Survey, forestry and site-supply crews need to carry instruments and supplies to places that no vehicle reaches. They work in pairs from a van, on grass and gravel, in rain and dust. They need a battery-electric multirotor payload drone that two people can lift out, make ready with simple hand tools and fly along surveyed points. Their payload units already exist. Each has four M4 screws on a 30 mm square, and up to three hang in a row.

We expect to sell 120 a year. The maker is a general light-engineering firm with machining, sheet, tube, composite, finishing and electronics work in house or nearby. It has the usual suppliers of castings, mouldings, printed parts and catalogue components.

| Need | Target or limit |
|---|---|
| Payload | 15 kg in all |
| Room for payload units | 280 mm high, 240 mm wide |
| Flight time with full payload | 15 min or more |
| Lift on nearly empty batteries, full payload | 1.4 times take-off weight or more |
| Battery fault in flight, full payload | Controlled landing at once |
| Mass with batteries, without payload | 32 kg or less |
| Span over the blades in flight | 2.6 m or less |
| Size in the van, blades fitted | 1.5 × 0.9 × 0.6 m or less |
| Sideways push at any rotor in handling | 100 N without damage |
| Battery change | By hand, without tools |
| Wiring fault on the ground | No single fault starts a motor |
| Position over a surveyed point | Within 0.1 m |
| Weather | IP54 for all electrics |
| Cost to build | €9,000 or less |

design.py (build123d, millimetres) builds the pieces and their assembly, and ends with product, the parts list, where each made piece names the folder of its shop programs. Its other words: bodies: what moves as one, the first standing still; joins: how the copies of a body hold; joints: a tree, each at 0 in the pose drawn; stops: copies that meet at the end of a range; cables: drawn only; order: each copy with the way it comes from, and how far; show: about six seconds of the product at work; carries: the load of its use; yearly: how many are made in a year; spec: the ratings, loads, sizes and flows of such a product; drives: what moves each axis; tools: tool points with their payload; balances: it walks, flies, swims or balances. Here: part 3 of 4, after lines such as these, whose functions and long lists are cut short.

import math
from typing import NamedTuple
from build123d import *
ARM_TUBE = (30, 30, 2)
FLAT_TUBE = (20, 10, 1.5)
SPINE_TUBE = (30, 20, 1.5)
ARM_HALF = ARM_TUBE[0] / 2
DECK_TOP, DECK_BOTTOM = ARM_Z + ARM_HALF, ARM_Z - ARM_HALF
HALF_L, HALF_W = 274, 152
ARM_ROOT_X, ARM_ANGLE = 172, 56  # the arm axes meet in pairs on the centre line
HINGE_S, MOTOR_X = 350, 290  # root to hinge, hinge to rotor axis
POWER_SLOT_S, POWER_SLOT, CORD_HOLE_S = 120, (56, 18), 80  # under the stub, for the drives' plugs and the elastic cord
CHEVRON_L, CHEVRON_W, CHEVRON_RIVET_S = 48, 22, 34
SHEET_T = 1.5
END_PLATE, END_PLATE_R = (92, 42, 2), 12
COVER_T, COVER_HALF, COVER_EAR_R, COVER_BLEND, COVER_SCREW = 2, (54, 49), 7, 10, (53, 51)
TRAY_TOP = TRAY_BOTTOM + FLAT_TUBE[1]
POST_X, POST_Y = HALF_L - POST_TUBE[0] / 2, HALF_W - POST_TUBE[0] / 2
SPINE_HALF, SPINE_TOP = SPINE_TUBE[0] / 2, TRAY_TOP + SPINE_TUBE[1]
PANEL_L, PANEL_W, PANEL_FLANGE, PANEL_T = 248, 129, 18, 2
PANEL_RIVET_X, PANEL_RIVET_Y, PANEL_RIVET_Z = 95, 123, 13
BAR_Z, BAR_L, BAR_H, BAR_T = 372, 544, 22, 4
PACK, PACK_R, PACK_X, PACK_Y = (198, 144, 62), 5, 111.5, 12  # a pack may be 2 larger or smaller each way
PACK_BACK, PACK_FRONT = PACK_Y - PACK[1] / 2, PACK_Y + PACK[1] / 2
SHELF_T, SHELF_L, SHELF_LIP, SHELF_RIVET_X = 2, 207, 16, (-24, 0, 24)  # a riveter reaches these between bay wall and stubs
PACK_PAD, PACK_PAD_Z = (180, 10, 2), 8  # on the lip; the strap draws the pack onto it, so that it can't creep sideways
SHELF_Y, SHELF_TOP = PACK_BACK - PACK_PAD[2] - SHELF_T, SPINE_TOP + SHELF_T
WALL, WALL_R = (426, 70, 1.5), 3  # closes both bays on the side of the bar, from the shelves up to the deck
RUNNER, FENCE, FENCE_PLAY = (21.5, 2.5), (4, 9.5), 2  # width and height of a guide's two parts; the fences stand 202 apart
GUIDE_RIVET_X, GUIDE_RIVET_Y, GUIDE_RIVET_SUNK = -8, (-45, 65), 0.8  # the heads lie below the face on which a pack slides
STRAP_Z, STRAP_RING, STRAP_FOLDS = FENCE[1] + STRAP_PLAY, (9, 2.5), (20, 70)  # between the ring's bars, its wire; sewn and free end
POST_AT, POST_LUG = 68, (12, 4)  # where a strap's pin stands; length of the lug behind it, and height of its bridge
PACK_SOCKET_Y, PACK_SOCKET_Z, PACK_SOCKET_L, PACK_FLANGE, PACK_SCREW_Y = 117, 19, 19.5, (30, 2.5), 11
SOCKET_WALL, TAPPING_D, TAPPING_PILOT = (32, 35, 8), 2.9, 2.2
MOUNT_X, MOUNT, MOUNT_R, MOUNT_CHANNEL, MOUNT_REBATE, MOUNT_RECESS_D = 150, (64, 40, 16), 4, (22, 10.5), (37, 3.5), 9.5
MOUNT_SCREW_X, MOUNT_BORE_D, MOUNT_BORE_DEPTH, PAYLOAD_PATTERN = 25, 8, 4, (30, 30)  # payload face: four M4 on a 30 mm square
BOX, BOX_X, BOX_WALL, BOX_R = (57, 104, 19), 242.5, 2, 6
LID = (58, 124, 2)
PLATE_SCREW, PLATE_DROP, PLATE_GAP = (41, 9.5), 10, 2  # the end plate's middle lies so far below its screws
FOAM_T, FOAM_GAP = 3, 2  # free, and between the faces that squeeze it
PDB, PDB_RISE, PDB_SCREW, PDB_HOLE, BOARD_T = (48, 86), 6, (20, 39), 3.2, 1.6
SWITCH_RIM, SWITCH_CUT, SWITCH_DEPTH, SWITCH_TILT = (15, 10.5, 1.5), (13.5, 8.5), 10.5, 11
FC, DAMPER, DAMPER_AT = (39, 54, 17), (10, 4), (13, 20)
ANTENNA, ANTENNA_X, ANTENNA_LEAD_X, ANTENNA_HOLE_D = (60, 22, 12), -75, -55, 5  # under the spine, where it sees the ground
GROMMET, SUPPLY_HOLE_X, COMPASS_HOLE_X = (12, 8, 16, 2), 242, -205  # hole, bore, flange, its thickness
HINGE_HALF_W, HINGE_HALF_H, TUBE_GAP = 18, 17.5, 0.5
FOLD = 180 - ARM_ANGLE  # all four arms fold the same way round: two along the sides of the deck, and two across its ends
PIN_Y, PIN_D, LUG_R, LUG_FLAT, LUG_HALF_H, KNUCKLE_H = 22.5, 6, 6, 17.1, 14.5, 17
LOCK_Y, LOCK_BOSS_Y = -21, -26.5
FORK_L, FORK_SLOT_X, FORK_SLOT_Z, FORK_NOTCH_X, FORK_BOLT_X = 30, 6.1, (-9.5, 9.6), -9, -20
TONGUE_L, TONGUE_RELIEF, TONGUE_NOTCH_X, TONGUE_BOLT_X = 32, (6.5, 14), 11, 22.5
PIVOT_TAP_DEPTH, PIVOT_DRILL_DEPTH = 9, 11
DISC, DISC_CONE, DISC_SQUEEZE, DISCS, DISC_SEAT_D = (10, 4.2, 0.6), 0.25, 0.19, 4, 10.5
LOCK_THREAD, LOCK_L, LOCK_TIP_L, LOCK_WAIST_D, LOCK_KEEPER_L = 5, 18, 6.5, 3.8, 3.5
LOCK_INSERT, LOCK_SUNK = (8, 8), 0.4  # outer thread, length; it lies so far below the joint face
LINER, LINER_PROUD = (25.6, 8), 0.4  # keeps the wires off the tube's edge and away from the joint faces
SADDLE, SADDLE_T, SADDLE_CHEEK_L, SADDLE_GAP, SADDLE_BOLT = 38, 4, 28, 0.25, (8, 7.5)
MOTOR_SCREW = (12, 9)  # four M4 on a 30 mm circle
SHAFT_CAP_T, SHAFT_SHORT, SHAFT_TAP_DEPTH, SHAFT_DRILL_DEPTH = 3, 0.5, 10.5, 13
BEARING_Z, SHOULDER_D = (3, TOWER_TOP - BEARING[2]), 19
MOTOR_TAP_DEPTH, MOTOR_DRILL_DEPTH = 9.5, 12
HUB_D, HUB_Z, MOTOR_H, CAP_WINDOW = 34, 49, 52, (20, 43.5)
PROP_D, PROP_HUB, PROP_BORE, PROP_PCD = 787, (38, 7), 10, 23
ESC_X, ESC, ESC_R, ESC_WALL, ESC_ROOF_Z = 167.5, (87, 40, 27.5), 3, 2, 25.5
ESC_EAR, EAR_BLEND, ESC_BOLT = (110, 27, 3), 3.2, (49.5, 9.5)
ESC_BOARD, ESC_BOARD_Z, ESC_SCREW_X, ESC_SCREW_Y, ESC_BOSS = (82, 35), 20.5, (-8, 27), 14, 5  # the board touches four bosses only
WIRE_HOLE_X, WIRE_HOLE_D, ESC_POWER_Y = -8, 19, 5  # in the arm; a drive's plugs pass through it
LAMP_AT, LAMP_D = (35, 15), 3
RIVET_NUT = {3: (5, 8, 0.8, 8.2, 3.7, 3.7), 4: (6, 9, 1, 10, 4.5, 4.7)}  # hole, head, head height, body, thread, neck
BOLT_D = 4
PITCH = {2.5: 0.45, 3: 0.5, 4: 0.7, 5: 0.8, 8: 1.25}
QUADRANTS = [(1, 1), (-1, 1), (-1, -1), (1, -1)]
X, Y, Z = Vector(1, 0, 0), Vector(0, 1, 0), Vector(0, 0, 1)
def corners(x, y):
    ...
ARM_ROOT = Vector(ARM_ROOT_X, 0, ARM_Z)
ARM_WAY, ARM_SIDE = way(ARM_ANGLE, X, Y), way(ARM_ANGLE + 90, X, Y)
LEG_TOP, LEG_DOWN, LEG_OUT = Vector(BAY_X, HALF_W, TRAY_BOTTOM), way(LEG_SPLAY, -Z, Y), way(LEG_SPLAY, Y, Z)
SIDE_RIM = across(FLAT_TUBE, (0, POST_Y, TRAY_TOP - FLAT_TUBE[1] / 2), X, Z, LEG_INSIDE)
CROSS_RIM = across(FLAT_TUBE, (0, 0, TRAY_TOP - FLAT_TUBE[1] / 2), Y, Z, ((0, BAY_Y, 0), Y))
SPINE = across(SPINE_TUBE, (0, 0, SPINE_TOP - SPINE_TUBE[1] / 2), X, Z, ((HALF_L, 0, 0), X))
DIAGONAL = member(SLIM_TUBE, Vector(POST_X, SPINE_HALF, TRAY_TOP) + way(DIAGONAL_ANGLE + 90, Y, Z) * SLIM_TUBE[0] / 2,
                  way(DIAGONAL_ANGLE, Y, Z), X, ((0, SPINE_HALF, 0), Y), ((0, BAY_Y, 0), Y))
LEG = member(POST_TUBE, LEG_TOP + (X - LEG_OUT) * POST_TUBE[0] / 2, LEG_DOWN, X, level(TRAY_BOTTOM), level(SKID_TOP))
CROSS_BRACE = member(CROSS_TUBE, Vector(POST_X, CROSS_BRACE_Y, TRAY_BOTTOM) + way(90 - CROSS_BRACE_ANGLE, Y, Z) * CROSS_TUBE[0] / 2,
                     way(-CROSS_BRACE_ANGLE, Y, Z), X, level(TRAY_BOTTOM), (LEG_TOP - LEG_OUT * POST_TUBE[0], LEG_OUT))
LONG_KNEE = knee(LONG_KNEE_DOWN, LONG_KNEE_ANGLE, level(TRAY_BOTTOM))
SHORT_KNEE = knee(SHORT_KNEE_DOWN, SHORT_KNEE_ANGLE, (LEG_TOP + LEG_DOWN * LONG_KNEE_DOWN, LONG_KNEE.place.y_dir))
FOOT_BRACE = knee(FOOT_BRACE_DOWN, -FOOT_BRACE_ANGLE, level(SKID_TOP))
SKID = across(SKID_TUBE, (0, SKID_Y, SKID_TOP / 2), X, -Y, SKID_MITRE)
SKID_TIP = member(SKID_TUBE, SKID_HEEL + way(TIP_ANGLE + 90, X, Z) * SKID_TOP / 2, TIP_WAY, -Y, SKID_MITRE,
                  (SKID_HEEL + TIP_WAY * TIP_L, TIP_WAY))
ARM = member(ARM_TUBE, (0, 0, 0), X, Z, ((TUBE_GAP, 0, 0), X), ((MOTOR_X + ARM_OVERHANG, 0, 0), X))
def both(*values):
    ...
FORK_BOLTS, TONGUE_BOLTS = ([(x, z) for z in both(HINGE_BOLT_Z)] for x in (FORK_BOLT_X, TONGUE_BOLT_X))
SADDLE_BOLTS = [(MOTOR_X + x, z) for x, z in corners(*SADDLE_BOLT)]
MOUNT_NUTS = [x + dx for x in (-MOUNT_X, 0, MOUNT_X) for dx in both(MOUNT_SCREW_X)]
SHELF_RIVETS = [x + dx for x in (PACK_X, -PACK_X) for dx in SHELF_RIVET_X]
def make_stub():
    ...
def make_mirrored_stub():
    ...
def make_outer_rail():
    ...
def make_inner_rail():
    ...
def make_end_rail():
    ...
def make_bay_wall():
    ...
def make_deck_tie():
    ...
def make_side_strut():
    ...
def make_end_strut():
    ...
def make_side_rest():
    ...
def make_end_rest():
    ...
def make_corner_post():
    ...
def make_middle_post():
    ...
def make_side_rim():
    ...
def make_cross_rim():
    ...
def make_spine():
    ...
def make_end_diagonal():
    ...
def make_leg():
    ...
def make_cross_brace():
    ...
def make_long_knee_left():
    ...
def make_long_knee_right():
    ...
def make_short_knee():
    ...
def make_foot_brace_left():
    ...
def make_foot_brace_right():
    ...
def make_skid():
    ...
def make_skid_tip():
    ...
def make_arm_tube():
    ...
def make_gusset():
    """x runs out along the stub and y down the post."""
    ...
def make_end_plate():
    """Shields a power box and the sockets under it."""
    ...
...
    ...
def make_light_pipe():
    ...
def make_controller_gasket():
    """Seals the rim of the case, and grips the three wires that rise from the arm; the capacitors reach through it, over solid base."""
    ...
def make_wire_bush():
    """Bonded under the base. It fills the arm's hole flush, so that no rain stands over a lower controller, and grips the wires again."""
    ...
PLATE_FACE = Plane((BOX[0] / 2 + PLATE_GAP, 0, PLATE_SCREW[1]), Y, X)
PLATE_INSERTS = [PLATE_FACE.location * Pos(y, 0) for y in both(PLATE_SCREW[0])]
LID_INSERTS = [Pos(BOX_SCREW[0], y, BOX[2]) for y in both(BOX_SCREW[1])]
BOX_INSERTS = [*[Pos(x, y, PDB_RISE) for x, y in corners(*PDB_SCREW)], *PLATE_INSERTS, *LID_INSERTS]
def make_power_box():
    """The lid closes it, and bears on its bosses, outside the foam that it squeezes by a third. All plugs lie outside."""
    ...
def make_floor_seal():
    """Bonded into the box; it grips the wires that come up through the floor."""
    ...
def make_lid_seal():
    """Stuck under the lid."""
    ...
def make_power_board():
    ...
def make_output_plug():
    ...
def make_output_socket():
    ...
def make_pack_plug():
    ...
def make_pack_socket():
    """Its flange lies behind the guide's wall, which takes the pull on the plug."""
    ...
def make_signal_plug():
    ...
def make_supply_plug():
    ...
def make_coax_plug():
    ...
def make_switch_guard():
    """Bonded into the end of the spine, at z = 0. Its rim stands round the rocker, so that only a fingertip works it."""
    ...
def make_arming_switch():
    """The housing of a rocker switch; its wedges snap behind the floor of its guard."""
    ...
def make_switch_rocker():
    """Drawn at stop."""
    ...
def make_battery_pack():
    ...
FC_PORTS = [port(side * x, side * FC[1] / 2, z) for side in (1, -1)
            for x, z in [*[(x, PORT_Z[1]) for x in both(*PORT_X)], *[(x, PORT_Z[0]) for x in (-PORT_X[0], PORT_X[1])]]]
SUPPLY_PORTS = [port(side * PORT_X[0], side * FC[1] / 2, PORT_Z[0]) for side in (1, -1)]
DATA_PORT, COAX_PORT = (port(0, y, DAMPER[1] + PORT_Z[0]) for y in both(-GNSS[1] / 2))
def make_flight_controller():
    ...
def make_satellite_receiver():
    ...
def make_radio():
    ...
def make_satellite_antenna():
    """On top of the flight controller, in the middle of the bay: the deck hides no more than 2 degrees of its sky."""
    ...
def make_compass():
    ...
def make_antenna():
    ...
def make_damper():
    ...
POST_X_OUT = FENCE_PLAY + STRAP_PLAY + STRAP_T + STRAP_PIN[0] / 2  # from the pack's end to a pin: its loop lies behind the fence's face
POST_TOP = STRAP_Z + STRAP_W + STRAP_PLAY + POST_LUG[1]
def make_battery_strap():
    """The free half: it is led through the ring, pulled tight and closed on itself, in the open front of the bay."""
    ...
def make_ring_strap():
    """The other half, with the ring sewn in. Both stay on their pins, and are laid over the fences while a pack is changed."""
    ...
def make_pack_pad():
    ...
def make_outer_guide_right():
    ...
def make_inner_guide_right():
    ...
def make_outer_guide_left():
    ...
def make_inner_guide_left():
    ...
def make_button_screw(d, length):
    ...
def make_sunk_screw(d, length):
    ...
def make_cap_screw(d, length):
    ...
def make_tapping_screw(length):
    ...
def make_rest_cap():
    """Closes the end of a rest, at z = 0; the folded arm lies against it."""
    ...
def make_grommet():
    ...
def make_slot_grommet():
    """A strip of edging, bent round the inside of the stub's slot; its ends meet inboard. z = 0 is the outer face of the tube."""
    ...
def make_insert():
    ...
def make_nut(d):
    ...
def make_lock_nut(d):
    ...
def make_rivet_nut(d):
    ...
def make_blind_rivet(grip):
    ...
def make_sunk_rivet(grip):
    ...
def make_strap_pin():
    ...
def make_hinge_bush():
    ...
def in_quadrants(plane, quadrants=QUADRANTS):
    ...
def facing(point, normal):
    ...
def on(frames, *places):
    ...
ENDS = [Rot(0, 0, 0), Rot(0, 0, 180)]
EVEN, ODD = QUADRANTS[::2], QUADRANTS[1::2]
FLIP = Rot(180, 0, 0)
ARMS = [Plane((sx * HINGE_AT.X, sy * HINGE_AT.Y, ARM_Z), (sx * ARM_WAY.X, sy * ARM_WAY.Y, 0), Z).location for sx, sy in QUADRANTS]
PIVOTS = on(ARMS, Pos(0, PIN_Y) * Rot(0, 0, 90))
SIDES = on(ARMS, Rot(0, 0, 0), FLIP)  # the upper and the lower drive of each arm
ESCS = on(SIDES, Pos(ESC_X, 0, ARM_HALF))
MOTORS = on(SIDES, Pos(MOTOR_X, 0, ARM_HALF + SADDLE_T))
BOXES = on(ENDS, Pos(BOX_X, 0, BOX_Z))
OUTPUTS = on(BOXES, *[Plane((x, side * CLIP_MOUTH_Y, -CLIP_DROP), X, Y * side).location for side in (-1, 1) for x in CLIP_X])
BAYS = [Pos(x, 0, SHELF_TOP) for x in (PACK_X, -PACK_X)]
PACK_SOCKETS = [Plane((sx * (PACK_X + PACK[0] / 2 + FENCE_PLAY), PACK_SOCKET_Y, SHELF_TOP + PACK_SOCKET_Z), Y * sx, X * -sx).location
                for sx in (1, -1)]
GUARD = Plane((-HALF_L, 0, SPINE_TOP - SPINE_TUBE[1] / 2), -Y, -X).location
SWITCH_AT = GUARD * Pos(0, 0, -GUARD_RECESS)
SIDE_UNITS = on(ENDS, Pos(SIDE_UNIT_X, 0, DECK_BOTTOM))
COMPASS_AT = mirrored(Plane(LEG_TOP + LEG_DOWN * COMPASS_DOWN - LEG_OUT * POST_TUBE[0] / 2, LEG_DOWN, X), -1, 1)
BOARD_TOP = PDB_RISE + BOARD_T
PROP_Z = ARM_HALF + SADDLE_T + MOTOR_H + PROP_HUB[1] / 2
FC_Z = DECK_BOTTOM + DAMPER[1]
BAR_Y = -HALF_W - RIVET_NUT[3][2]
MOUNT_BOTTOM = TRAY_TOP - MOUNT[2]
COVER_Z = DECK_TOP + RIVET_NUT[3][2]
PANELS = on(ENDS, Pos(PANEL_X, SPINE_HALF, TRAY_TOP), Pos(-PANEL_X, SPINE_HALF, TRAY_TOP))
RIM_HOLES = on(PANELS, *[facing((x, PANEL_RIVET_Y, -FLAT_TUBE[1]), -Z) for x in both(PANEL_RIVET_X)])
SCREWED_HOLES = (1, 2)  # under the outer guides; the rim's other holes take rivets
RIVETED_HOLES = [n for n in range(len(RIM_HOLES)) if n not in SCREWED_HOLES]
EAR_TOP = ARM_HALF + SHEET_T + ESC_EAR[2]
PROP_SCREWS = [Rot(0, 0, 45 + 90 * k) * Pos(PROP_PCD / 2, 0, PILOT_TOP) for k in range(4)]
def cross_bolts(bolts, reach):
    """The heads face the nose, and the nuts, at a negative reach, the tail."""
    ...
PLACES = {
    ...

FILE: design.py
    "Side rim": on(ENDS, SIDE_RIM.place.location),
    "Cross rim": [Pos(x, 0, 0) * CROSS_RIM.place.location for x in (POST_X, -POST_X, 0)],
    "Spine": [SPINE.place.location],
    "End diagonal": in_quadrants(DIAGONAL.place),
    "Leg": in_quadrants(LEG.place),
    "Cross brace": in_quadrants(CROSS_BRACE.place),
    "Long knee left": in_quadrants(LONG_KNEE.place, EVEN),
    "Long knee right": in_quadrants(LONG_KNEE.place, ODD),
    "Short knee": in_quadrants(SHORT_KNEE.place),
    "Foot brace left": in_quadrants(FOOT_BRACE.place, EVEN),
    "Foot brace right": in_quadrants(FOOT_BRACE.place, ODD),
    "Skid": on(ENDS, SKID.place.location),
    "Skid tip": in_quadrants(SKID_TIP.place),
    "Floor panel": PANELS,
    "Floor rivet": on(PANELS, *[facing((x, PANEL_T, PANEL_RIVET_Z), Y) for x in both(PANEL_RIVET_X)]),
    "Rim rivet": [RIM_HOLES[n] for n in RIVETED_HOLES],
    "Chevron": on(ENDS, Pos(ARM_ROOT_X, 0, DECK_TOP)),
    "Chevron rivet": [Pos(x, y, DECK_TOP + SHEET_T) for x, y in corners(*tuple(ARM_ROOT + ARM_WAY * CHEVRON_RIVET_S)[:2])],
    "Battery shelf": on(BAYS, Pos(0, SHELF_Y, -SHELF_T)),
    "Shelf rivet": [Pos(x, 0, SHELF_TOP) for x in SHELF_RIVETS],
    "Battery wall": [Plane((0, SHELF_Y, SPINE_TOP + WALL[1] / 2), X, -Y).location],
    "Outer guide right": [BAYS[0] * Pos(PACK[0] / 2, 0)],
    "Inner guide left": [BAYS[0] * Pos(-PACK[0] / 2, 0)],
    "Outer guide left": [BAYS[1] * Pos(-PACK[0] / 2, 0)],
    "Inner guide right": [BAYS[1] * Pos(PACK[0] / 2, 0)],
    "Guide rivet": on(BAYS, *[Pos(x, y, RUNNER[1] - GUIDE_RIVET_SUNK) for x in both(PACK[0] / 2 + GUIDE_RIVET_X) for y in GUIDE_RIVET_Y]),
    "Foot screw": [RIM_HOLES[n] for n in SCREWED_HOLES],
    "Battery pack": on(BAYS, Pos(0, PACK_Y, RUNNER[1])),
    "Battery strap": on(BAYS, Pos(0, PACK_Y, STRAP_Z)),
    "Ring strap": on(BAYS, Pos(0, PACK_Y, STRAP_Z)),
    "Strap pin": on(BAYS, *[Pos(x, POST_AT, POST_TOP) for x in both(PACK[0] / 2 + POST_X_OUT)]),
    "Pack pad": on(BAYS, Plane((0, PACK_BACK, PACK_PAD_Z), X, -Y).location),
    "Pack socket": PACK_SOCKETS,
    "Socket screw": on(PACK_SOCKETS, *[Pos(y, 0, -SOCKET_WALL[2] - PACK_FLANGE[1]) * FLIP for y in both(PACK_SCREW_Y)]),
    "Pack plug": PACK_SOCKETS,
    "Grommet": [*[Pos(x, 0, SPINE_TOP) for x in both(SUPPLY_HOLE_X)], facing((COMPASS_HOLE_X, 0, TRAY_TOP), -Z)],
    "Slot grommet": on(ARMS, Pos(POWER_SLOT_S - HINGE_S, 0, -ARM_HALF) * FLIP),
    "Rivet nut M3": [*[facing((x, -HALF_W, BAR_Z), -Y) for x in (-POST_X, 0, POST_X)],
                     *[Pos(x, y, DECK_TOP) for x, y in corners(*COVER_SCREW)]],
    "Side bar": [Plane((0, BAR_Y, BAR_Z), X, -Y).location],
    "Bar screw": [facing((x, BAR_Y - BAR_T, BAR_Z), -Y) for x in (-POST_X, 0, POST_X)],
    "Rivet nut M4": [facing((x, 0, TRAY_TOP), -Z) for x in MOUNT_NUTS],
    "Payload mount": [Pos(x, 0, TRAY_TOP) for x in (-MOUNT_X, 0, MOUNT_X)],
    "Mount screw": [facing((x, 0, MOUNT_BOTTOM + MOUNT_BORE_DEPTH), -Z) for x in MOUNT_NUTS],
    "Power box": BOXES,
    "Insert": on(BOXES, *BOX_INSERTS),
    "Floor seal": on(BOXES, Pos(0, 0, BOX_WALL)),
    "Lid seal": on(BOXES, Pos(0, 0, BOX[2] - FOAM_T)),
    "End plate": on(BOXES, PLATE_FACE.location * Pos(0, -PLATE_DROP)),
    "Hatch screw": on(BOXES, *[place * Pos(0, 0, END_PLATE[2]) for place in PLATE_INSERTS]),
    "Power board": on(BOXES, Pos(0, 0, PDB_RISE)),
    "Output socket": OUTPUTS,
    "Output plug": OUTPUTS,
    "Board screw": on(BOXES, *[Pos(x, y, BOARD_TOP) for x, y in corners(*PDB_SCREW)]),
    "Switch guard": [GUARD],
    "Arming switch": [SWITCH_AT],
    "Switch rocker": [SWITCH_AT],
    "Box screw": on(BOXES, *[place * Pos(0, 0, LID[2]) for place in LID_INSERTS]),
    "Damper": [Pos(x, y, DECK_BOTTOM) for x, y in corners(*DAMPER_AT)],
    "Flight controller": [Pos(0, 0, FC_Z)],
    "Satellite antenna": [Pos(0, 0, FC_Z + FC[2])],
    "Satellite receiver": SIDE_UNITS[:1],
    "Radio": SIDE_UNITS[1:],
    "Signal plug": on([Pos(0, 0, FC_Z)], *FC_PORTS) + on(SIDE_UNITS, DATA_PORT),
    "Supply plug": on([Pos(0, 0, FC_Z)], *SUPPLY_PORTS),
    "Coax plug": on(SIDE_UNITS, COAX_PORT),
    "Compass": [COMPASS_AT],
    "Antenna": [Pos(ANTENNA_X, 0, TRAY_TOP) * FLIP],
    "Centre cover": [Pos(0, 0, COVER_Z)],
    "Cover screw": [Pos(x, y, COVER_Z + COVER_T) for x, y in corners(*COVER_SCREW)],
    "Hinge fork": ARMS,
    "Fork sleeve": on(ARMS, *[facing((x, 0, z), Y) for x, z in FORK_BOLTS]),
    "Fork bolt": cross_bolts(FORK_BOLTS, HINGE_HALF_W),
    "Fork nut": cross_bolts(FORK_BOLTS, -HINGE_HALF_W),
    "Pivot pin": PIVOTS,
    "Disc spring": on(PIVOTS, *[Pos(0, 0, DISC_Z - n * DISC[2]) * FLIP for n in range(DISCS)]),
    "Pivot screw": on(PIVOTS, Pos(0, 0, DISC_Z - DISCS * DISC[2] - DISC_CONE + DISC_SQUEEZE) * FLIP),
    "Lock insert": on(ARMS, facing((-LOCK_SUNK - LOCK_INSERT[1] / 2, LOCK_Y, 0), X)),
    "Lock screw": on(ARMS, facing((TONGUE_NOTCH_X, LOCK_Y, 0), X)),
    "Stub liner": on(ARMS, Plane((LINER_PROUD - TUBE_GAP, 0, 0), Y, -X).location),
    "Arm liner": on(ARMS, Plane((TUBE_GAP - LINER_PROUD, 0, 0), Y, X).location),
    "Hinge tongue": ARMS,
    "Hinge bush": on(PIVOTS, Pos(0, 0, KNUCKLE_H / 2), FLIP * Pos(0, 0, KNUCKLE_H / 2)),
    "Arm tube": on(ARMS, ARM.place.location),
    "Tongue sleeve": on(ARMS, *[facing((x, 0, z), Y) for x, z in TONGUE_BOLTS]),
    "Tongue bolt": cross_bolts(TONGUE_BOLTS, HINGE_HALF_W),
    "Tongue nut": cross_bolts(TONGUE_BOLTS, -HINGE_HALF_W),
    "Arm sleeve": on(ARMS, *[facing((x, 0, z), Y) for x, z in SADDLE_BOLTS]),
    "Arm bolt": cross_bolts(SADDLE_BOLTS, SADDLE / 2),
    "Arm nut": cross_bolts(SADDLE_BOLTS, -SADDLE / 2),
    "Upper saddle": on(SIDES[::2], Pos(MOTOR_X, 0, 0)),

    "Lower saddle": on(SIDES[1::2], Pos(MOTOR_X, 0, 0)),
    "Controller base": ESCS,
    "Controller gasket": on(ESCS, Pos(0, 0, SHEET_T)),
    "Wire bush": on(ESCS, Pos(WIRE_HOLE_X, 0, -ARM_TUBE[2])),
    "Controller sleeve": on(ARMS, *[Pos(ESC_X + x, y, 0) for x, y in corners(*ESC_BOLT)]),
    "Controller case": ESCS,
    "Thermal pad": on(ESCS, Pos(THERMAL_PAD_X, 0, ESC_BOARD_Z)),
    "Controller board": on(ESCS, Pos(0, 0, ESC_BOARD_Z) * FLIP),
    "Controller screw": on(ESCS, *[Pos(x, y, ESC_BOARD_Z - BOARD_T) * FLIP for x, y in ESC_SCREWS]),
    "Motor socket": on(ESCS, MR60_AT.location),
    "Motor plug": on(ESCS, MR60_AT.location),
    "Lead seal": on(ESCS, MR60_AT.offset((ESC_ROOM[0] - ESC_BOARD[0]) / 2).location),
    "Light pipe": on(ESCS, facing((LAMP_AT[0], -ESC[1] / 2, LAMP_AT[1]), -Y)),
    "Controller bolt": on(ARMS, *[Pos(ESC_X + x, y, EAR_TOP) for x, y in corners(*ESC_BOLT)]),
    "Controller nut": on(ARMS, *[Pos(ESC_X + x, y, -EAR_TOP) * FLIP for x, y in corners(*ESC_BOLT)]),
    "Motor screw": on(MOTORS, *[Pos(x, y, -SADDLE_T) * FLIP for x, y in corners(*MOTOR_SCREW)]),
    "Stator carrier": MOTORS,
    "Wound stator": MOTORS,
    "Bearing outer ring": on(MOTORS, *[Pos(0, 0, z) for z in BEARING_Z]),
    "Bearing inner ring": on(MOTORS, *[Pos(0, 0, z) for z in BEARING_Z]),
    "Rotor cap": MOTORS,
    "Magnet ring": MOTORS,
    "Rotor shaft": MOTORS,
    "Bearing spacer": on(MOTORS, Pos(0, 0, BEARING_Z[1] - SPACER_L / 2)),
    "Shaft cap": on(MOTORS, Pos(0, 0, BEARING_Z[0]) * FLIP),
    "Shaft screw": on(MOTORS, Pos(0, 0, BEARING_Z[0] - SHAFT_CAP_T) * FLIP),
    "Upper propeller": on(ARMS, Pos(MOTOR_X, 0, PROP_Z)),
    "Lower propeller": on(ARMS, Pos(MOTOR_X, 0, -PROP_Z)),
    "Clamp plate": on(MOTORS, Pos(0, 0, MOTOR_H + PROP_HUB[1])),
    "Propeller screw": on(MOTORS, *PROP_SCREWS),
}


def copies(name, piece):
    return [place * piece for place in PLACES[name]]


if __name__ == "__main__":
    assembly = Compound(children=[
        *copies("Stub", make_stub()),  # Stub
        *copies("Mirrored stub", make_mirrored_stub()),  # Mirrored stub
        *copies("Outer rail", make_outer_rail()),  # Outer rail
        *copies("Inner rail", make_inner_rail()),  # Inner rail
        *copies("End rail", make_end_rail()),  # End rail
        *copies("Bay wall", make_bay_wall()),  # Bay wall
        *copies("Deck tie", make_deck_tie()),  # Deck tie
        *copies("Side strut", make_side_strut()),  # Side strut
        *copies("End strut", make_end_strut()),  # End strut
        *copies("Side rest", make_side_rest()),  # Side rest
        *copies("End rest", make_end_rest()),  # End rest
        *copies("Rest cap", make_rest_cap()),  # Rest cap
        *copies("Bay floor", make_bay_floor()),  # Bay floor
        *copies("Box lid", make_box_lid()),  # Box lid
        *copies("Corner post", make_corner_post()),  # Corner post
        *copies("Middle post", make_middle_post()),  # Middle post
        *copies("Gusset", make_gusset()),  # Gusset
        *copies("Side rim", make_side_rim()),  # Side rim
        *copies("Cross rim", make_cross_rim()),  # Cross rim
        *copies("Spine", make_spine()),  # Spine
        *copies("End diagonal", make_end_diagonal()),  # End diagonal
        *copies("Leg", make_leg()),  # Leg
        *copies("Cross brace", make_cross_brace()),  # Cross brace
        *copies("Long knee left", make_long_knee_left()),  # Long knee left
        *copies("Long knee right", make_long_knee_right()),  # Long knee right
        *copies("Short knee", make_short_knee()),  # Short knee
        *copies("Foot brace left", make_foot_brace_left()),  # Foot brace left
        *copies("Foot brace right", make_foot_brace_right()),  # Foot brace right
        *copies("Skid", make_skid()),  # Skid
        *copies("Skid tip", make_skid_tip()),  # Skid tip
        *copies("Floor panel", make_floor_panel()),  # Floor panel
        *copies("Floor rivet", make_blind_rivet(PANEL_T + SPINE_TUBE[2])),  # Floor rivet
        *copies("Rim rivet", make_blind_rivet(PANEL_T + FLAT_TUBE[1])),  # Rim rivet
        *copies("Chevron", make_chevron()),  # Chevron
        *copies("Chevron rivet", make_blind_rivet(SHEET_T + ARM_TUBE[2])),  # Chevron rivet
        *copies("Battery shelf", make_battery_shelf()),  # Battery shelf
        *copies("Shelf rivet", make_sunk_rivet(SHELF_T + SPINE_TUBE[2])),  # Shelf rivet
        *copies("Battery wall", make_battery_wall()),  # Battery wall
        *copies("Outer guide right", make_outer_guide_right()),  # Outer guide right
        *copies("Inner guide left", make_inner_guide_left()),  # Inner guide left
        *copies("Outer guide left", make_outer_guide_left()),  # Outer guide left
        *copies("Inner guide right", make_inner_guide_right()),  # Inner guide right
        *copies("Guide rivet", make_sunk_rivet(RUNNER[1] - GUIDE_RIVET_SUNK + SHELF_T)),  # Guide rivet
        *copies("Foot screw", make_tapping_screw(22)),  # Foot screw
        *copies("Battery pack", make_battery_pack()),  # Battery pack
        *copies("Battery strap", make_battery_strap()),  # Battery strap
        *copies("Ring strap", make_ring_strap()),  # Ring strap
        *copies("Strap pin", make_strap_pin()),  # Strap pin
        *copies("Pack pad", make_pack_pad()),  # Pack pad
        *copies("Pack socket", make_pack_socket()),  # Pack socket
        *copies("Socket screw", make_tapping_screw(9.5)),  # Socket screw
        *copies("Pack plug", make_pack_plug()),  # Pack plug
        *copies("Grommet", make_grommet()),  # Grommet
        *copies("Slot grommet", make_slot_grommet()),  # Slot grommet
        *copies("Rivet nut M3", make_rivet_nut(3)),  # Rivet nut M3
        *copies("Side bar", make_side_bar()),  # Side bar
        *copies("Bar screw", make_sunk_screw(3, 14)),  # Bar screw
        *copies("Rivet nut M4", make_rivet_nut(4)),  # Rivet nut M4
        *copies("Payload mount", make_payload_mount()),  # Payload mount
        *copies("Mount screw", make_button_screw(4, 22)),  # Mount screw
        *copies("Power box", make_power_box()),  # Power box
        *copies("Insert", make_insert()),  # Insert
        *copies("Floor seal", make_floor_seal()),  # Floor seal
        *copies("Lid seal", make_lid_seal()),  # Lid seal
        *copies("End plate", make_end_plate()),  # End plate
        *copies("Hatch screw", make_button_screw(3, 6)),  # Hatch screw
        *copies("Power board", make_power_board()),  # Power board
        *copies("Output socket", make_output_socket()),  # Output socket
        *copies("Output plug", make_output_plug()),  # Output plug
        *copies("Board screw", make_button_screw(3, 6)),  # Board screw
        *copies("Switch guard", make_switch_guard()),  # Switch guard
        *copies("Arming switch", make_arming_switch()),  # Arming switch
        *copies("Switch rocker", make_switch_rocker()),  # Switch rocker
        *copies("Box screw", make_button_screw(3, 6)),  # Box screw
        *copies("Damper", make_damper()),  # Damper
        *copies("Flight controller", make_flight_controller()),  # Flight controller
        *copies("Satellite antenna", make_satellite_antenna()),  # Satellite antenna
        *copies("Satellite receiver", make_satellite_receiver()),  # Satellite receiver
        *copies("Radio", make_radio()),  # Radio
        *copies("Signal plug", make_signal_plug()),  # Signal plug
        *copies("Supply plug", make_supply_plug()),  # Supply plug
        *copies("Coax plug", make_coax_plug()),  # Coax plug
        *copies("Compass", make_compass()),  # Compass
        *copies("Antenna", make_antenna()),  # Antenna
        *copies("Centre cover", make_centre_cover()),  # Centre cover
        *copies("Cover screw", make_button_screw(3, 12)),  # Cover screw
        *copies("Hinge fork", make_hinge_fork()),  # Hinge fork
        *copies("Fork sleeve", make_hinge_sleeve()),  # Fork sleeve
        *copies("Fork bolt", make_cap_screw(3, 40)),  # Fork bolt
        *copies("Fork nut", make_nut(3)),  # Fork nut
        *copies("Pivot pin", make_pivot_pin()),  # Pivot pin
        *copies("Disc spring", make_disc_spring()),  # Disc spring
        *copies("Pivot screw", make_button_screw(4, 10)),  # Pivot screw
        *copies("Lock insert", make_lock_insert()),  # Lock insert
        *copies("Lock screw", make_lock_screw()),  # Lock screw
        *copies("Stub liner", make_liner()),  # Stub liner
        *copies("Arm liner", make_liner()),  # Arm liner
        *copies("Hinge tongue", make_hinge_tongue()),  # Hinge tongue
        *copies("Hinge bush", make_hinge_bush()),  # Hinge bush
        *copies("Arm tube", make_arm_tube()),  # Arm tube
        *copies("Tongue sleeve", make_hinge_sleeve()),  # Tongue sleeve
        *copies("Tongue bolt", make_cap_screw(3, 40)),  # Tongue bolt
        *copies("Tongue nut", make_nut(3)),  # Tongue nut
        *copies("Arm sleeve", make_crush_sleeve()),  # Arm sleeve
        *copies("Arm bolt", make_button_screw(4, 45)),  # Arm bolt
        *copies("Arm nut", make_lock_nut(4)),  # Arm nut
        *copies("Upper saddle", make_upper_saddle()),  # Upper saddle
        *copies("Lower saddle", make_lower_saddle()),  # Lower saddle
        *copies("Controller base", make_controller_base()),  # Controller base
        *copies("Controller gasket", make_controller_gasket()),  # Controller gasket
        *copies("Wire bush", make_wire_bush()),  # Wire bush
        *copies("Controller sleeve", make_controller_sleeve()),  # Controller sleeve
        *copies("Controller case", make_controller_case()),  # Controller case
        *copies("Thermal pad", make_thermal_pad()),  # Thermal pad
        *copies("Controller board", make_controller_board()),  # Controller board
        *copies("Controller screw", make_button_screw(2.5, 6)),  # Controller screw
        *copies("Motor socket", make_motor_socket()),  # Motor socket
        *copies("Motor plug", make_motor_plug()),  # Motor plug
        *copies("Lead seal", make_lead_seal()),  # Lead seal
        *copies("Light pipe", make_light_pipe()),  # Light pipe
        *copies("Controller bolt", make_cap_screw(3, 45)),  # Controller bolt
        *copies("Controller nut", make_lock_nut(3)),  # Controller nut
        *copies("Motor screw", make_sunk_screw(4, 12)),  # Motor screw
        *copies("Stator carrier", make_stator_carrier()),  # Stator carrier
        *copies("Wound stator", make_wound_stator()),  # Wound stator
        *copies("Bearing outer ring", make_bearing_outer()),  # Bearing outer ring
        *copies("Bearing inner ring", make_bearing_inner()),  # Bearing inner ring
        *copies("Rotor cap", make_rotor_cap()),  # Rotor cap
        *copies("Magnet ring", make_magnet_ring()),  # Magnet ring
        *copies("Rotor shaft", make_rotor_shaft()),  # Rotor shaft
        *copies("Bearing spacer", make_bearing_spacer()),  # Bearing spacer
        *copies("Shaft cap", make_shaft_cap()),  # Shaft cap
        *copies("Shaft screw", make_sunk_screw(4, 12)),  # Shaft screw
        *copies("Upper propeller", make_propeller_cw()),  # Upper propeller
        *copies("Lower propeller", make_propeller_ccw()),  # Lower propeller
        *copies("Clamp plate", make_clamp_plate()),  # Clamp plate
        *copies("Propeller screw", make_sunk_screw(4, 20)),  # Propeller screw
    ])


# ---------------------------------------------------------------- product

def of(name, k=0, shares=1):
    """The copies of a piece; with shares, those of the k-th arm, drive or end."""
    each = len(PLACES[name]) // shares
    return [f"{name}-{n + 1}" for n in range(k * each, (k + 1) * each)]


def one(name, k):
    return f"{name}-{k + 1}"


def handed(name, k):
    return one(f"{name} {'right' if k % 2 else 'left'}", k // 2)


def stub_of(k):
    return one(("Stub", "Mirrored stub")[k % 2], k // 2)


def rest_of(k):
    return one(("Side rest", "End rest")[k % 2], k // 2)


def rim_rivets(k):
    return [rivet for rivet, n in zip(of("Rim rivet"), RIVETED_HOLES) if n // 2 == k]


def point(frame, *at):
    return [round(v, 3) for v in (frame * Pos(*at)).position]


def toward(frame, direction):
    return [round(v, 5) for v in (Location((0, 0, 0), frame.orientation) * Pos(direction)).position]


def put(names, direction=None, travel=40, frame=Location(), **more):
    step = {"put": [names] if isinstance(names, str) else list(names), **more}
    return step | {"from": toward(frame, direction), "travel": travel} if direction else step


def made(material, finish, *names, **more):
    return {name: {"folder": name.lower().replace(" ", "_"), "material": material, "finish": finish, **more} for name in names}


def bought(what, finish, **more):
    return {"bought": what, "finish": finish, **more}


def thread(male, d, start, end):
    return {"male": male, "d": d, "pitch": PITCH[d], "from": list(start), "to": list(end)}


def rivet_nut(d, grip, grams):
    _, _, _, body, length, _ = RIVET_NUT[d]
    return bought(f"blind rivet nut M{d}, flat head, sheet {grip}, steel", "zinc steel", material="zinc steel", grams=grams,
                  threads=[thread(False, d, (0, 0, length - body), (0, 0, -body))])


# Screws are zinc-flake coated under their colour; those without a lock nut have a nylon patch on the thread
WHITE, BLACK = "#ecece8 paint", "#282828 paint"
BLUE, DARK, BLUE_HEAD, DARK_PAINT = "#1616c8 anodised", "#505050 anodised", "#1616c8 paint", "#505050 paint"
WELDED_TUBES = ["Stub", "Mirrored stub", "Outer rail", "Inner rail", "End rail", "Bay wall", "Deck tie", "Side strut", "End strut",
                "Corner post", "Middle post", "Side rim", "Cross rim", "Spine", "End diagonal", "Leg", "Cross brace",
                "Long knee left", "Long knee right", "Short knee", "Foot brace left", "Foot brace right", "Skid", "Skid tip",
                "Side rest", "End rest"]
MOTOR_KIT = "frameless outrunner motor 8718, 36 slots, 42 poles, 125 KV, 44 V, 3 kW peak, windings cast in resin"
SWITCH = "sealed snap-in rocker switch 15 x 10.5, changeover, gold contacts, 3 A, IP65"
STRAP = "two-part hook-and-loop cinch strap 15 wide, with sewn end loops and a ring, 200 N"
GUIDES = [["Inner guide left", "Outer guide right"], ["Outer guide left", "Inner guide right"]]  # of the nose pack, and of the tail pack
PIECES = {
    **made("aluminium 6061-T6", WHITE, *WELDED_TUBES, "Gusset", "Arm tube"),
    **made("aluminium 5052-H32", WHITE, "Bay floor", "Box lid", "End plate"),
    **made("aluminium 5052-H32", "#2c2c2c anodised", "Floor panel"),
    **made("aluminium 5052-H32", "#9a9a9c anodised", "Battery shelf", "Battery wall"),
    **made("aluminium 5052-H32", BLUE, "Chevron"),
    **made("aluminium 5052-H32", DARK, "Controller base"),
    **made("aluminium 6061-T6", DARK, "Side bar", "Payload mount", "Controller case", "Clamp plate"),
    **made("aluminium 6061-T6", DARK, "Stator carrier",
           threads=[thread(False, BOLT_D, (x, y, 0), (x, y, MOTOR_TAP_DEPTH)) for x, y in corners(*MOTOR_SCREW)]),
    **made("aluminium 6061-T6", DARK, "Rotor cap"),
    **made("aluminium 7075-T6", BLUE, "Hinge fork", threads=[thread(False, LOCK_INSERT[0], (0, LOCK_Y, 0), (FORK_NOTCH_X, LOCK_Y, 0))]),
    **made("aluminium 7075-T6", BLUE, "Hinge tongue",
           threads=[thread(False, LOCK_THREAD, (TONGUE_NOTCH_X - LOCK_KEEPER_L, LOCK_Y, 0), (TONGUE_NOTCH_X, LOCK_Y, 0))]),
    **made("aluminium 6061-T6", BLUE, "Upper saddle", "Lower saddle"),
    **made("aluminium 7075-T6", "aluminium", "Fork sleeve", "Tongue sleeve", folder="hinge_sleeve"),
    **made("aluminium 7075-T6", "aluminium", "Arm sleeve", folder="crush_sleeve"),
    **made("aluminium 7075-T6", "aluminium", "Controller sleeve"),
    **made("PA12", "#303030 plastic", "Stub liner", "Arm liner", folder="liner"),
    **made("stainless steel 420", "stainless steel", "Rotor shaft",
           threads=[thread(False, BOLT_D, (0, 0, SHAFT_END_Z), (0, 0, SHAFT_END_Z + SHAFT_TAP_DEPTH))]),
    **made("stainless steel 420", "blackened steel", "Pivot pin",
           threads=[thread(False, BOLT_D, (0, 0, PIVOT_END_Z), (0, 0, PIVOT_END_Z + PIVOT_TAP_DEPTH))]),
    **made("PC", "#1616d8 plastic", "Centre cover"),
    **made("PA12", "#303030 plastic", "Power box", "Switch guard"),
    **made("PA12", "#e0e0dc plastic", *GUIDES[0], *GUIDES[1]),
    **made("rubber EPDM", "black rubber", "Lead seal", "Controller gasket", "Floor seal", "Wire bush", "Pack pad"),
    **made("foam", "black rubber", "Lid seal"),  # closed-cell EPDM
    **made("FR4", "green plastic", "Power board", "Controller board"),
    **made("aluminium 7075-T6", "aluminium", "Bearing spacer", "Shaft cap"),
    "Wound stator": bought(MOTOR_KIT, "#4a2f1c paint", material="electrical steel and copper", grams=445),
    "Magnet ring": bought(MOTOR_KIT, DARK_PAINT, material="steel and neodymium magnets", grams=222),
    "Bearing outer ring": {"bought": "BEARING 6900"},
    "Bearing inner ring": {"bought": "BEARING 6900"},
    "Upper propeller": bought("carbon fibre propeller 31 x 13 inch, clockwise", "#484848 plastic", material="carbon fibre and epoxy",
                              grams=115),
    "Lower propeller": bought("carbon fibre propeller 31 x 15 inch, anticlockwise", "#484848 plastic", material="carbon fibre and epoxy",
                              grams=115),
    "Battery pack": bought("semi-solid lithium battery pack 12S 44.4 V 22 Ah, 300 A peak, with protection board and thermistor",
                           "#a4a4a6 plastic", material="lithium polymer cells", grams=3650),
    "Battery strap": bought(STRAP, "#9a9a9c plastic", material="nylon webbing", grams=5, flexible=True),
    "Ring strap": bought(STRAP, "#9a9a9c plastic", material="nylon webbing", grams=4, flexible=True),
    "Strap pin": bought("slotted spring pin ISO 13337 4 x 24, light duty, stainless", "stainless steel",
                        material="stainless spring steel 301", grams=0.97, flexible=True),
    "Pack plug": bought("anti-spark plug QS8-S, keyed, 150 A, 300 A peak", "black plastic", material="PA6 and brass", grams=18),
    "Pack socket": bought("anti-spark flange socket QS8-S, keyed, 150 A, 300 A peak", "black plastic", material="PA6 and brass", grams=20),
    "Output plug": bought("cable plug XT60H, keyed, 60 A, 100 A peak", "black plastic", material="PA6 and brass", grams=4),
    "Output socket": bought("cable socket XT60H with collar, keyed, 60 A, 100 A peak", "black plastic", material="PA6 and brass", grams=4),
    "Motor plug": bought("three-pole cable plug MR60, keyed, 60 A, 100 A peak", "black plastic", material="PA6 and brass", grams=5),
    "Motor socket": bought("three-pole angled board socket MR60, keyed, 60 A, 100 A peak", "black plastic", material="PA6 and brass",
                           grams=5),
    "Signal plug": bought("latching signal plug, 4 poles at 1.25 mm, keyed", "#e8e0d0 plastic", material="PA6 and brass", grams=0.2),
    "Supply plug": bought("latching supply plug, 4 poles at 2 mm, keyed, 3 A", "#e8e0d0 plastic", material="PA6 and brass", grams=0.5),
    "Coax plug": bought("coaxial plug MMCX", "brass", material="brass", grams=0.5),
    "Grommet": bought("rubber grommet for a 12 mm hole, 12 x 8, 1.5 mm panel", "black rubber", material="rubber", grams=0.91,
                      flexible=True),
    "Slot grommet": bought("nylon grommet edging for a 2 mm panel, 140 long", "black plastic", material="pa66", grams=0.8, flexible=True),
    "Rest cap": bought("push-in tube plug 30 x 15 x 1.5", "black plastic", material="pa66", grams=4.5),
    "Arming switch": bought(SWITCH, "black plastic", material="pa66", grams=1.4),
    "Switch rocker": bought(SWITCH, "black plastic", material="pa66", grams=0.5),
    "Flight controller": bought("flight controller module 5 V 3 W, two supply inputs, eight motor outputs, IMUs, barometer, IP54",
                                "#202020 plastic", material="aluminium case", grams=45),
    "Satellite receiver": bought("dual-frequency RTK satellite receiver module 5 V 1 W, IP54", "#d8d8d0 plastic", material="ABS case",
                                 grams=20),
    "Satellite antenna": bought("self-adhesive dual-frequency patch antenna 38 x 38 with RG178 lead", "#d8d8d0 plastic", material="ceramic",
                                grams=24),
    "Compass": bought("self-adhesive compass module 5 V 0.1 W with lead, IP67", "#e0e0dc plastic", material="ASA case", grams=5),
    "Radio": bought("encrypted telemetry and control radio module 5 V 3 W, 20 km, IP54", "#303030 paint",
                    material="aluminium case", grams=36),
    "Antenna": bought("self-adhesive low-profile antenna 2.4 GHz with RG178 lead, IP67", "#303030 plastic", material="ASA case", grams=14),
    "Damper": bought("self-adhesive silicone gel damper 10 x 4", "#d06020 rubber", material="silicone", grams=0.4),
    "Thermal pad": bought("self-adhesive insulating thermal gap pad 27 x 34 x 1, 6 W/mK", "#8090b0 rubber", material="silicone", grams=2.4),
    "Light pipe": bought("panel light pipe 3 mm", "#101010 plastic", material="PC", grams=0.1),
    "Lock screw": bought("captive socket cap screw M5 x 18, thread 6.5 long, class 10.9", BLUE_HEAD, material="bolt steel", grams=3.4,
                         threads=[thread(True, LOCK_THREAD, (0, 0, LOCK_TIP_L - LOCK_L), (0, 0, -LOCK_L))]),
    "Lock insert": bought("self-locking thread insert M5 in M8, 8 long", "stainless steel", material="stainless steel 303", grams=1.9,
                          threads=[thread(male, d, (0, 0, LOCK_INSERT[1] / 2), (0, 0, -LOCK_INSERT[1] / 2))
                                   for male, d in ((True, LOCK_INSERT[0]), (False, LOCK_THREAD))]),
    "Hinge bush": bought("flanged bronze bush 6 x 8 x 8, flange 12 x 1", "bronze", material="phosphor bronze CuSn8", grams=2.1),
    "Disc spring": bought("stainless disc spring 10 x 4.2 x 0.6, 500 N at 0.19 mm", BLACK, material="stainless spring steel 301", grams=0.3,
                          flexible=True),
    "Pivot screw": bought("ISO7380 M4x10", BLUE_HEAD),
    "Floor rivet": bought("black blind rivet 3.2 x 6, dome, aluminium, set on 3.5 mm", "#2c2c2c paint", material="aluminium AlMg3.5",
                          grams=0.34),
    "Rim rivet": bought("blind rivet 3.2 x 16, dome, aluminium, set on 12 mm", "#2c2c2c paint", material="aluminium AlMg3.5", grams=0.55),
    "Guide rivet": bought("countersunk blind rivet 3.2 x 8, aluminium, set on 3.7 mm", "aluminium", material="aluminium AlMg3.5",
                          grams=0.38),
    "Shelf rivet": bought("countersunk blind rivet 3.2 x 6, aluminium, set on 3.5 mm", "aluminium", material="aluminium AlMg3.5",
                          grams=0.34),
    "Chevron rivet": bought("blind rivet 3.2 x 6, dome, aluminium, grip 1.5 to 3.5", BLUE_HEAD, material="aluminium AlMg3.5", grams=0.34),
    "Rivet nut M3": rivet_nut(3, "0.5-2", 0.9),
    "Rivet nut M4": rivet_nut(4, "0.5-3", 1.38),
    "Bar screw": bought("ISO10642 M3x14", BLACK),
    "Cover screw": bought("ISO7380 M3x12", BLUE_HEAD),
    "Mount screw": bought("ISO7380 M4x22", BLACK),
    "Insert": {"bought": "INSERT M3x4"},
    "Socket screw": bought("TAPPING 2.9x9.5", BLACK),
    "Foot screw": bought("TAPPING 2.9x22", BLACK),
    "Board screw": {"bought": "ISO7380 M3x6"},
    "Box screw": {"bought": "ISO7380 M3x6"},
    "Hatch screw": bought("ISO7380 M3x6", WHITE),
    **{f"{half} bolt": bought("ISO4762 M3x40", BLUE_HEAD) for half in ("Fork", "Tongue")},
    **{f"{half} nut": bought("ISO4032 M3", BLUE_HEAD) for half in ("Fork", "Tongue")},
    "Arm bolt": bought("ISO7380 M4x45", BLUE_HEAD),
    "Arm nut": bought("ISO10511 M4", BLUE_HEAD),
    "Controller screw": {"bought": "ISO7380 M2.5x6"},
    "Controller bolt": bought("ISO4762 M3x45", BLACK),
    "Controller nut": bought("ISO10511 M3", BLACK),
    "Motor screw": bought("ISO10642 M4x12", BLACK),
    "Shaft screw": bought("ISO10642 M4x12", BLACK),
    "Propeller screw": bought("ISO10642 M4x20", DARK_PAINT),
}

END_OF, SIDE_OF = [0, 1, 1, 0], [0, 0, 1, 1]  # by quadrant: nose or tail, left or right
ARM_NAMES = [f"arm {k + 1}" for k in range(4)]
ROTOR_NAMES = [f"{level_name} rotor {k + 1}" for k in range(4) for level_name in ("upper", "lower")]


def saddle_of(d):
    return one(("Upper saddle", "Lower saddle")[d % 2], d // 2)


def propeller_of(d):
    return one(("Upper propeller", "Lower propeller")[d % 2], d // 2)


BODIES = {"frame": [], "switch": of("Switch rocker")}
for k in range(4):
    BODIES[ARM_NAMES[k]] = [copy for name in (
        "Hinge tongue", "Tongue sleeve", "Tongue bolt", "Tongue nut", "Hinge bush",
        "Arm tube", "Arm liner", "Arm sleeve", "Arm bolt", "Arm nut", "Upper saddle", "Lower saddle",
        "Controller base", "Controller gasket", "Controller case", "Thermal pad", "Controller board", "Controller screw", "Lead seal",
        "Motor socket", "Motor plug", "Light pipe", "Controller sleeve", "Controller bolt", "Controller nut", "Motor screw",
        "Wire bush", "Stator carrier", "Wound stator", "Bearing outer ring") for copy in of(name, k, 4)]
    BODIES[f"lock {k + 1}"] = [one("Lock screw", k)]
for d in range(8):
    BODIES[ROTOR_NAMES[d]] = [propeller_of(d)] + [copy for name in (
        "Rotor cap", "Magnet ring", "Rotor shaft", "Bearing spacer", "Shaft cap", "Shaft screw", "Bearing inner ring", "Clamp plate",
        "Propeller screw") for copy in of(name, d, 8)]

# All seams of the frame are TIG welds; those under the floor panels are dressed flush, and the rivet holes are drilled afterwards
WELDS = [(stub_of(0), stub_of(3)), (stub_of(1), stub_of(2)), (one("Spine", 0), one("Cross rim", 2))]
for k in range(4):
    end, side = END_OF[k], SIDE_OF[k]
    stub, post, leg = stub_of(k), one("Corner post", k), one("Leg", k)
    outer, inner, end_rail = one("Outer rail", side), one("Inner rail", side), one("End rail", end)
    rim, cross, skid = one("Side rim", side), one("Cross rim", end), one("Skid", side)
    for name, mates in ((stub, (outer, inner, end_rail)), (one("Deck tie", k), (outer, inner)), (one("Side strut", k), (outer, stub)),
                        (one("End strut", k), (end_rail, stub)), (one("Bay wall", end), (inner,)), (post, (stub, rim, cross, leg)),
                        (one("Gusset", k), (stub, post)), (rest_of(k), (one(("Side strut", "End strut")[k % 2], k),)),
                        (one("End diagonal", k), (post, one("Spine", 0))),
                        (skid, (leg, one("Skid tip", k))), (one("Cross brace", k), (cross, leg)), (handed("Long knee", k), (leg, rim)),
                        (one("Short knee", k), (leg, handed("Long knee", k))), (handed("Foot brace", k), (leg, skid))):
        WELDS += [(name, mate) for mate in mates]
for k in range(2):
    WELDS += [(one("Middle post", k), one("Outer rail", k)), (one("Middle post", k), one("Side rim", k)),
              (one("Cross rim", 2), one("Side rim", k)), (one("Spine", 0), one("Cross rim", k)),
              (one("Box lid", k), one("End rail", k)), (one("Bay floor", 0), one("Inner rail", k)),
              (one("Bay floor", 0), one("Bay wall", k))]

# Epoxy beds the hinge halves, sleeves and liners in their tubes, so that nothing rocks in its play
IN_STUB = "Hinge fork", "Fork sleeve", "Stub liner"
IN_ARM = "Hinge tongue", "Tongue sleeve", "Arm sleeve", "Arm liner", "Controller sleeve"
JOINS = [[a, b, "weld"] for a, b in WELDS]
for k in range(4):
    for rivets, tube in ((of("Floor rivet", k, 4), one("Spine", 0)), (rim_rivets(k), one("Side rim", k // 2))):
        JOINS += [[rivet, held, "stake"] for rivet in rivets for held in (tube, one("Floor panel", k))]
    JOINS += [[one("Chevron rivet", k), held, "stake"] for held in (stub_of(k), one("Chevron", END_OF[k]))]
    JOINS += [[rivet, held, "stake"] for rivet in of("Guide rivet", k, 4)
              for held in (one(GUIDES[k // 2][k % 2], 0), one("Battery shelf", k // 2))]
    JOINS += [[one("Rivet nut M3", 3 + k), one("Inner rail", SIDE_OF[k]), "crimp"], [one("Slot grommet", k), stub_of(k), "snap"],
              [one("Rest cap", k), rest_of(k), "press"]]
    JOINS += [[one("Damper", k), held, "glue"] for held in (one("Bay floor", 0), one("Flight controller", 0))]
    JOINS += [[bush, one("Hinge tongue", k), "press"] for bush in of("Hinge bush", k, 4)]
    JOINS += [[copy, stub_of(k), "glue"] for name in IN_STUB for copy in of(name, k, 4)]
    JOINS += [[copy, one("Arm tube", k), "glue"] for name in IN_ARM for copy in of(name, k, 4)]
JOINS += [[one("Rivet nut M3", k), post, "crimp"]
          for k, post in enumerate((one("Corner post", 2), one("Middle post", 1), one("Corner post", 3)))]
JOINS += [[nut, one("Spine", 0), "crimp"] for nut in of("Rivet nut M4")]
JOINS += [[grommet, one("Spine", 0), "snap"] for grommet in of("Grommet")]
JOINS += [[one(name, 0), one(base, 0), "glue"] for name, base in (
    ("Satellite receiver", "Bay floor"), ("Radio", "Bay floor"), ("Antenna", "Spine"), ("Switch guard", "Spine"),
    ("Satellite antenna", "Flight controller"))]
JOINS += [[one("Compass", 0), one("Leg", 1), "glue"], [one("Arming switch", 0), one("Switch guard", 0), "snap"]]
JOINS += [[plug, one("Flight controller", 0), "press"] for plug in of("Signal plug")[:len(FC_PORTS)] + of("Supply plug")]
JOINS += [[plug, socket, "press"] for name in ("Pack", "Output", "Motor") for plug, socket in zip(of(f"{name} plug"), of(f"{name} socket"))]
for k, unit in enumerate(("Satellite receiver", "Radio")):
    JOINS += [[plug, one(unit, 0), "press"] for plug in (one("Signal plug", len(FC_PORTS) + k), one("Coax plug", k))]
for k in range(2):
    JOINS += [[rivet, held, "stake"] for rivet in of("Shelf rivet", k, 2) for held in (one("Spine", 0), one("Battery shelf", k))]
    for pin, side, strap in zip(of("Strap pin", k, 2), GUIDES[k], ("Ring strap", "Battery strap")):
        JOINS += [[pin, one(side, 0), "press"], *[[one(strap, k), held, "tie"] for held in (pin, one("Battery pack", k))]]
    JOINS += [[held, one("Battery shelf", k), "glue"] for held in (one("Pack pad", k), one("Battery wall", 0))]
    JOINS += [[socket, one("Power box", k), "snap"] for socket in of("Output socket", k, 2)]
    JOINS += [[one("Lid seal", k), one("Box lid", k), "glue"], [one("Floor seal", k), one("Power box", k), "glue"]]
    JOINS += [[insert, one("Power box", k), "press"] for insert in of("Insert", k, 2)]
for d in range(8):
    JOINS += [[one("Wound stator", d), one("Stator carrier", d), "glue"], [one("Magnet ring", d), one("Rotor cap", d), "glue"],
              [one("Rotor shaft", d), one("Rotor cap", d), "press"], [one("Motor socket", d), one("Controller board", d), "solder"]]
    JOINS += [[one(name, d), one("Controller base", d), "glue"] for name in ("Controller gasket", "Wire bush")]
    JOINS += [[one(name, d), one("Controller case", d), "glue"] for name in ("Thermal pad", "Lead seal", "Light pipe")]
    JOINS += [[ring, one("Stator carrier", d), "press"] for ring in of("Bearing outer ring", d, 8)]

UNSCREWED = 9.5 * 360  # the lock screw is then clear of the fork, and its thread has come up to the one that keeps it in the tongue
JOINTS, STOPS = [], []
for k, hinge in enumerate(ARMS):
    JOINTS += [{"name": f"fold {k + 1}", "type": "hinge", "on": "frame", "moves": ARM_NAMES[k], "at": point(hinge, 0, PIN_Y, 0),
                "axis": toward(hinge, Z), "range": [0, FOLD], "after": {f"lock {k + 1}": UNSCREWED},
                "holds_by": [one("Pivot pin", k), one("Hinge bush", 2 * k)]},
               {"name": f"lock {k + 1}", "type": "screw", "on": ARM_NAMES[k], "moves": f"lock {k + 1}", "at": point(hinge, 0, LOCK_Y, 0),
                "axis": toward(hinge, X), "pitch": PITCH[LOCK_THREAD], "range": [0, UNSCREWED],
                "holds_by": [one("Lock screw", k), one("Hinge tongue", k)]}]
    STOPS += [{"joint": f"fold {k + 1}", "at": angle, "between": [one(name, k) for name in touching]}
              for angle, touching in ((0, ("Hinge tongue", "Hinge fork")), (FOLD, ("Arm tube", "Rest cap")))]
JOINTS += [{"name": name, "type": "hinge", "on": ARM_NAMES[d // 2], "moves": name, "at": point(MOTORS[d], 0, 0, 0), "axis": [0, 0, 1]}
           for d, name in enumerate(ROTOR_NAMES)]
JOINTS += [{"name": "switch", "type": "hinge", "on": "frame", "moves": "switch", "at": point(SWITCH_AT, 0, 0, SWITCH_RIM[2] / 2),
            "axis": toward(SWITCH_AT, Y), "range": [0, 2 * SWITCH_TILT], "holds_by": [one("Arming switch", 0), one("Switch rocker", 0)]}]

# 125 KV gives 0.076 N m an ampere: 3 N m at 40 A, 6 N m at 84 A, and 4200 rpm down to 3.3 V a cell; the controllers allow no more.
# There an upper and a lower rotor pull 127 and 95 N, at 4.2 and 4.5 N m. All eight give 888 N, 2.1 times the 43 kg at take-off.
# With the full payload they hover at 2900 rpm
DRIVES = [{"joint": name, "by": [one("Wound stator", d), one("Magnet ring", d)], "rated": 3, "peak": 6, "speed": 4200 * 6}
          for d, name in enumerate(ROTOR_NAMES)]


def each(names, direction, travel=40, frame=Location()):
    return [put(name, direction, travel, frame) for name in names]


def along_own_axis(names, travel, sense=1):
    """Screws, rivets and nuts come in along their own z."""
    return [put(name, Z * sense, travel, PLACES[name.rpartition("-")[0]][int(name.rpartition("-")[2]) - 1]) for name in names]


def frame_steps():
    steps = [put(one("Outer rail", 0))] + each([stub_of(0), stub_of(1), one("Inner rail", 0), stub_of(2), stub_of(3), one("Inner rail", 1),
                                                one("Outer rail", 1)], Z)
    steps += [put(of(name), Z) for name in ("End rail", "Bay wall", "Deck tie", "Side strut", "End strut", "Side rest", "End rest")]
    steps += [put(of(name), -Z) for name in ("Bay floor", "Box lid", "Corner post", "Gusset", "Middle post", "Side rim", "Cross rim")]
    steps += [put(of("Spine"), X, 600)]
    steps += [put(one("End diagonal", k), X * sx) for k, (sx, _) in enumerate(QUADRANTS)]
    steps += [put(of("Leg"), -Z), put(of("Skid"), -Z), put(of("Skid tip"), Z)]
    for k, (sx, sy) in enumerate(QUADRANTS):
        steps += [put(one("Cross brace", k), X * sx), put(handed("Long knee", k), Y * sy), put(handed("Foot brace", k), Y * sy),
                  put(one("Short knee", k), Vector(0, sy * LEG_OUT.Y, LEG_OUT.Z))]
    return steps

def motor_steps(d):
    """The rotor is balanced once its bond has cured, before it goes into the bearings."""
    frame = MOTORS[d]
    outer, inner = of("Bearing outer ring", d, 8), of("Bearing inner ring", d, 8)
    rotor = [put(one("Rotor cap", d)), put(one("Rotor shaft", d), Z, 60, frame), put(one("Magnet ring", d), -Z, 20, frame)]
    return [put(one("Stator carrier", d)), put(one("Wound stator", d), Z, 40, frame), put([outer[0], inner[0]], -Z, 20, frame),
            put(one("Bearing spacer", d), Z, 35, frame), put([outer[1], inner[1]], Z, 20, frame),
            {"group": f"rotor {d + 1}", "steps": rotor}, put(f"@rotor {d + 1}", Z, 60, frame),
            *each([one("Shaft cap", d), one("Shaft screw", d), saddle_of(d)], -Z, 20, frame), put(of("Motor screw", d, 8), -Z, 40, frame)]


def controller_steps(d):
    """The controller's wires are soldered in, led through gasket, base and bush, and given their plugs on the bench."""
    frame, board = ESCS[d], [put(one("Controller board", d)), put(one("Motor socket", d), -Z, 15, ESCS[d])]
    return [put(one("Controller case", d)), put(one("Light pipe", d), -Y, 10, frame), put(one("Lead seal", d), X, 20, frame),
            put(one("Thermal pad", d), -Z, 30, frame), {"group": f"bridge {d + 1}", "steps": board}, put(f"@bridge {d + 1}", -Z, 30, frame),
            put(of("Controller screw", d, 8), -Z, 30, frame)]


def bolt_steps(name, k):
    head = Y * -QUADRANTS[k][1]
    return [put(of(f"{name} bolt", k, 4), head, 60, ARMS[k]), put(of(f"{name} nut", k, 4), -head, 20, ARMS[k])]


def arm_steps(k):
    frame, drives = ARMS[k], (2 * k, 2 * k + 1)
    sleeves, bushes = (of(name, k, 4) for name in ("Arm sleeve", "Hinge bush"))
    steps = [put(one("Arm tube", k)), put(sleeves + of("Tongue sleeve", k, 4), Y, 35, frame), put(of("Controller sleeve", k, 4), Z, 35),
             put(one("Arm liner", k), -X, 15, frame), put(one("Hinge tongue", k), -X, 45, frame), *bolt_steps("Tongue", k),
             put(bushes[0], Z, 25), put(bushes[1], -Z, 25)]
    for d in drives:
        base = [put(one("Controller base", d)), put(one("Controller gasket", d), Z, 10, ESCS[d]), put(one("Wire bush", d), -Z, 10, ESCS[d])]
        steps += [{"group": f"base {d + 1}", "steps": base}, put(f"@base {d + 1}", Z, 20, ESCS[d]),
                  {"group": f"controller {d + 1}", "steps": controller_steps(d)}, put(f"@controller {d + 1}", Z, 30, ESCS[d])]
    steps += [put(of("Controller bolt", k, 4), Z, 65), put(of("Controller nut", k, 4), -Z, 30)]
    for d in drives:
        steps += [{"group": f"motor {d + 1}", "steps": motor_steps(d)}, put(f"@motor {d + 1}", Z, 40, MOTORS[d]),
                  put(one("Motor plug", d), X, 11, frame)]
    return steps + bolt_steps("Arm", k)


def power_steps(k):
    """The board's leads are led through the floor seal, and given their sockets on the bench."""
    return [put(one("Power box", k)), *along_own_axis(of("Insert", k, 2), 25), put(one("Floor seal", k), Z, 25),
            put(one("Power board", k), Z, 25), put(of("Board screw", k, 2), Z, 25)]


def straps_of(k):
    return [one("Ring strap", k), one("Battery strap", k)]


def shelf_steps(k):
    """The strap's loops are pinned in on the bench, once and for all."""
    return [put(one("Battery shelf", k)), put(one("Pack pad", k), Y, 15), put([one(name, 0) for name in GUIDES[k]], Z),
            put(of("Guide rivet", k, 2), Z, 15), put(straps_of(k), Y, 15), put(of("Strap pin", k, 2), Z, 30)]


ORDER = frame_steps() + along_own_axis(of("Rivet nut M3") + of("Rivet nut M4") + of("Grommet"), 20) + along_own_axis(of("Slot grommet"), 4)
ORDER += along_own_axis(of("Rest cap"), 20)
for k in range(4):
    ORDER += [put(one("Floor panel", k), path=[[0, 0, 1], toward(PANELS[k], Y * 160)])]
    ORDER += along_own_axis(of("Floor rivet", k, 4) + rim_rivets(k), 20)
ORDER += [put(of("Chevron"), Z, 20), put(of("Chevron rivet"), Z, 20), put(of("Payload mount"), -Z), put(of("Mount screw"), -Z),
          put(of("Antenna"), -Z), put(of("Compass"), path=[[1, 0, 0], toward(Location(), LEG_OUT * -40)]),
          put(of("Switch guard"), -X, 20), put(of("Arming switch") + of("Switch rocker"), -X, 25)]
for k in range(2):
    ORDER += [{"group": f"shelf {k + 1}", "steps": shelf_steps(k)},
              put(f"@shelf {k + 1}", path=[[0, 0, 3.6], toward(ENDS[k], X * 3), [0, 230, 0]]),
              put(of("Shelf rivet", k, 2), Z, 110), put(one("Foot screw", k), -Z, 30), put(one("Pack socket", k), X, 20, ENDS[k]),
              put(of("Socket screw", k, 2), X, 15, ENDS[k])]
# The wall comes in flat from the nose, over the diagonals, and is stood up against the lips
WALL_SWING_Z = 400
ORDER += [put(of("Battery wall"), turn={"at": [0, SHELF_Y, WALL_SWING_Z], "axis": [-1, 0, 0], "angle": 90}, path=[[0, 40, 0], [500, 0, 0]])]
for k in range(2):
    from_end = toward(ENDS[k], X * 80)
    ORDER += [put(one("Lid seal", k), path=[[0, 0, -2], from_end]), {"group": f"power {k + 1}", "steps": power_steps(k)},
              put(f"@power {k + 1}", path=[[0, 0, -4], from_end]), put(of("Box screw", k, 2), Z, 50),
              put(of("Output socket", k, 2), -Z, 12), put(one("End plate", k), X, 15, ENDS[k]),
              put(of("Hatch screw", k, 2), X, 15, ENDS[k])]
ORDER += [put(of("Damper"), Z), put(of("Flight controller") + of("Satellite receiver") + of("Radio"), Z), put(of("Satellite antenna"), Z)]
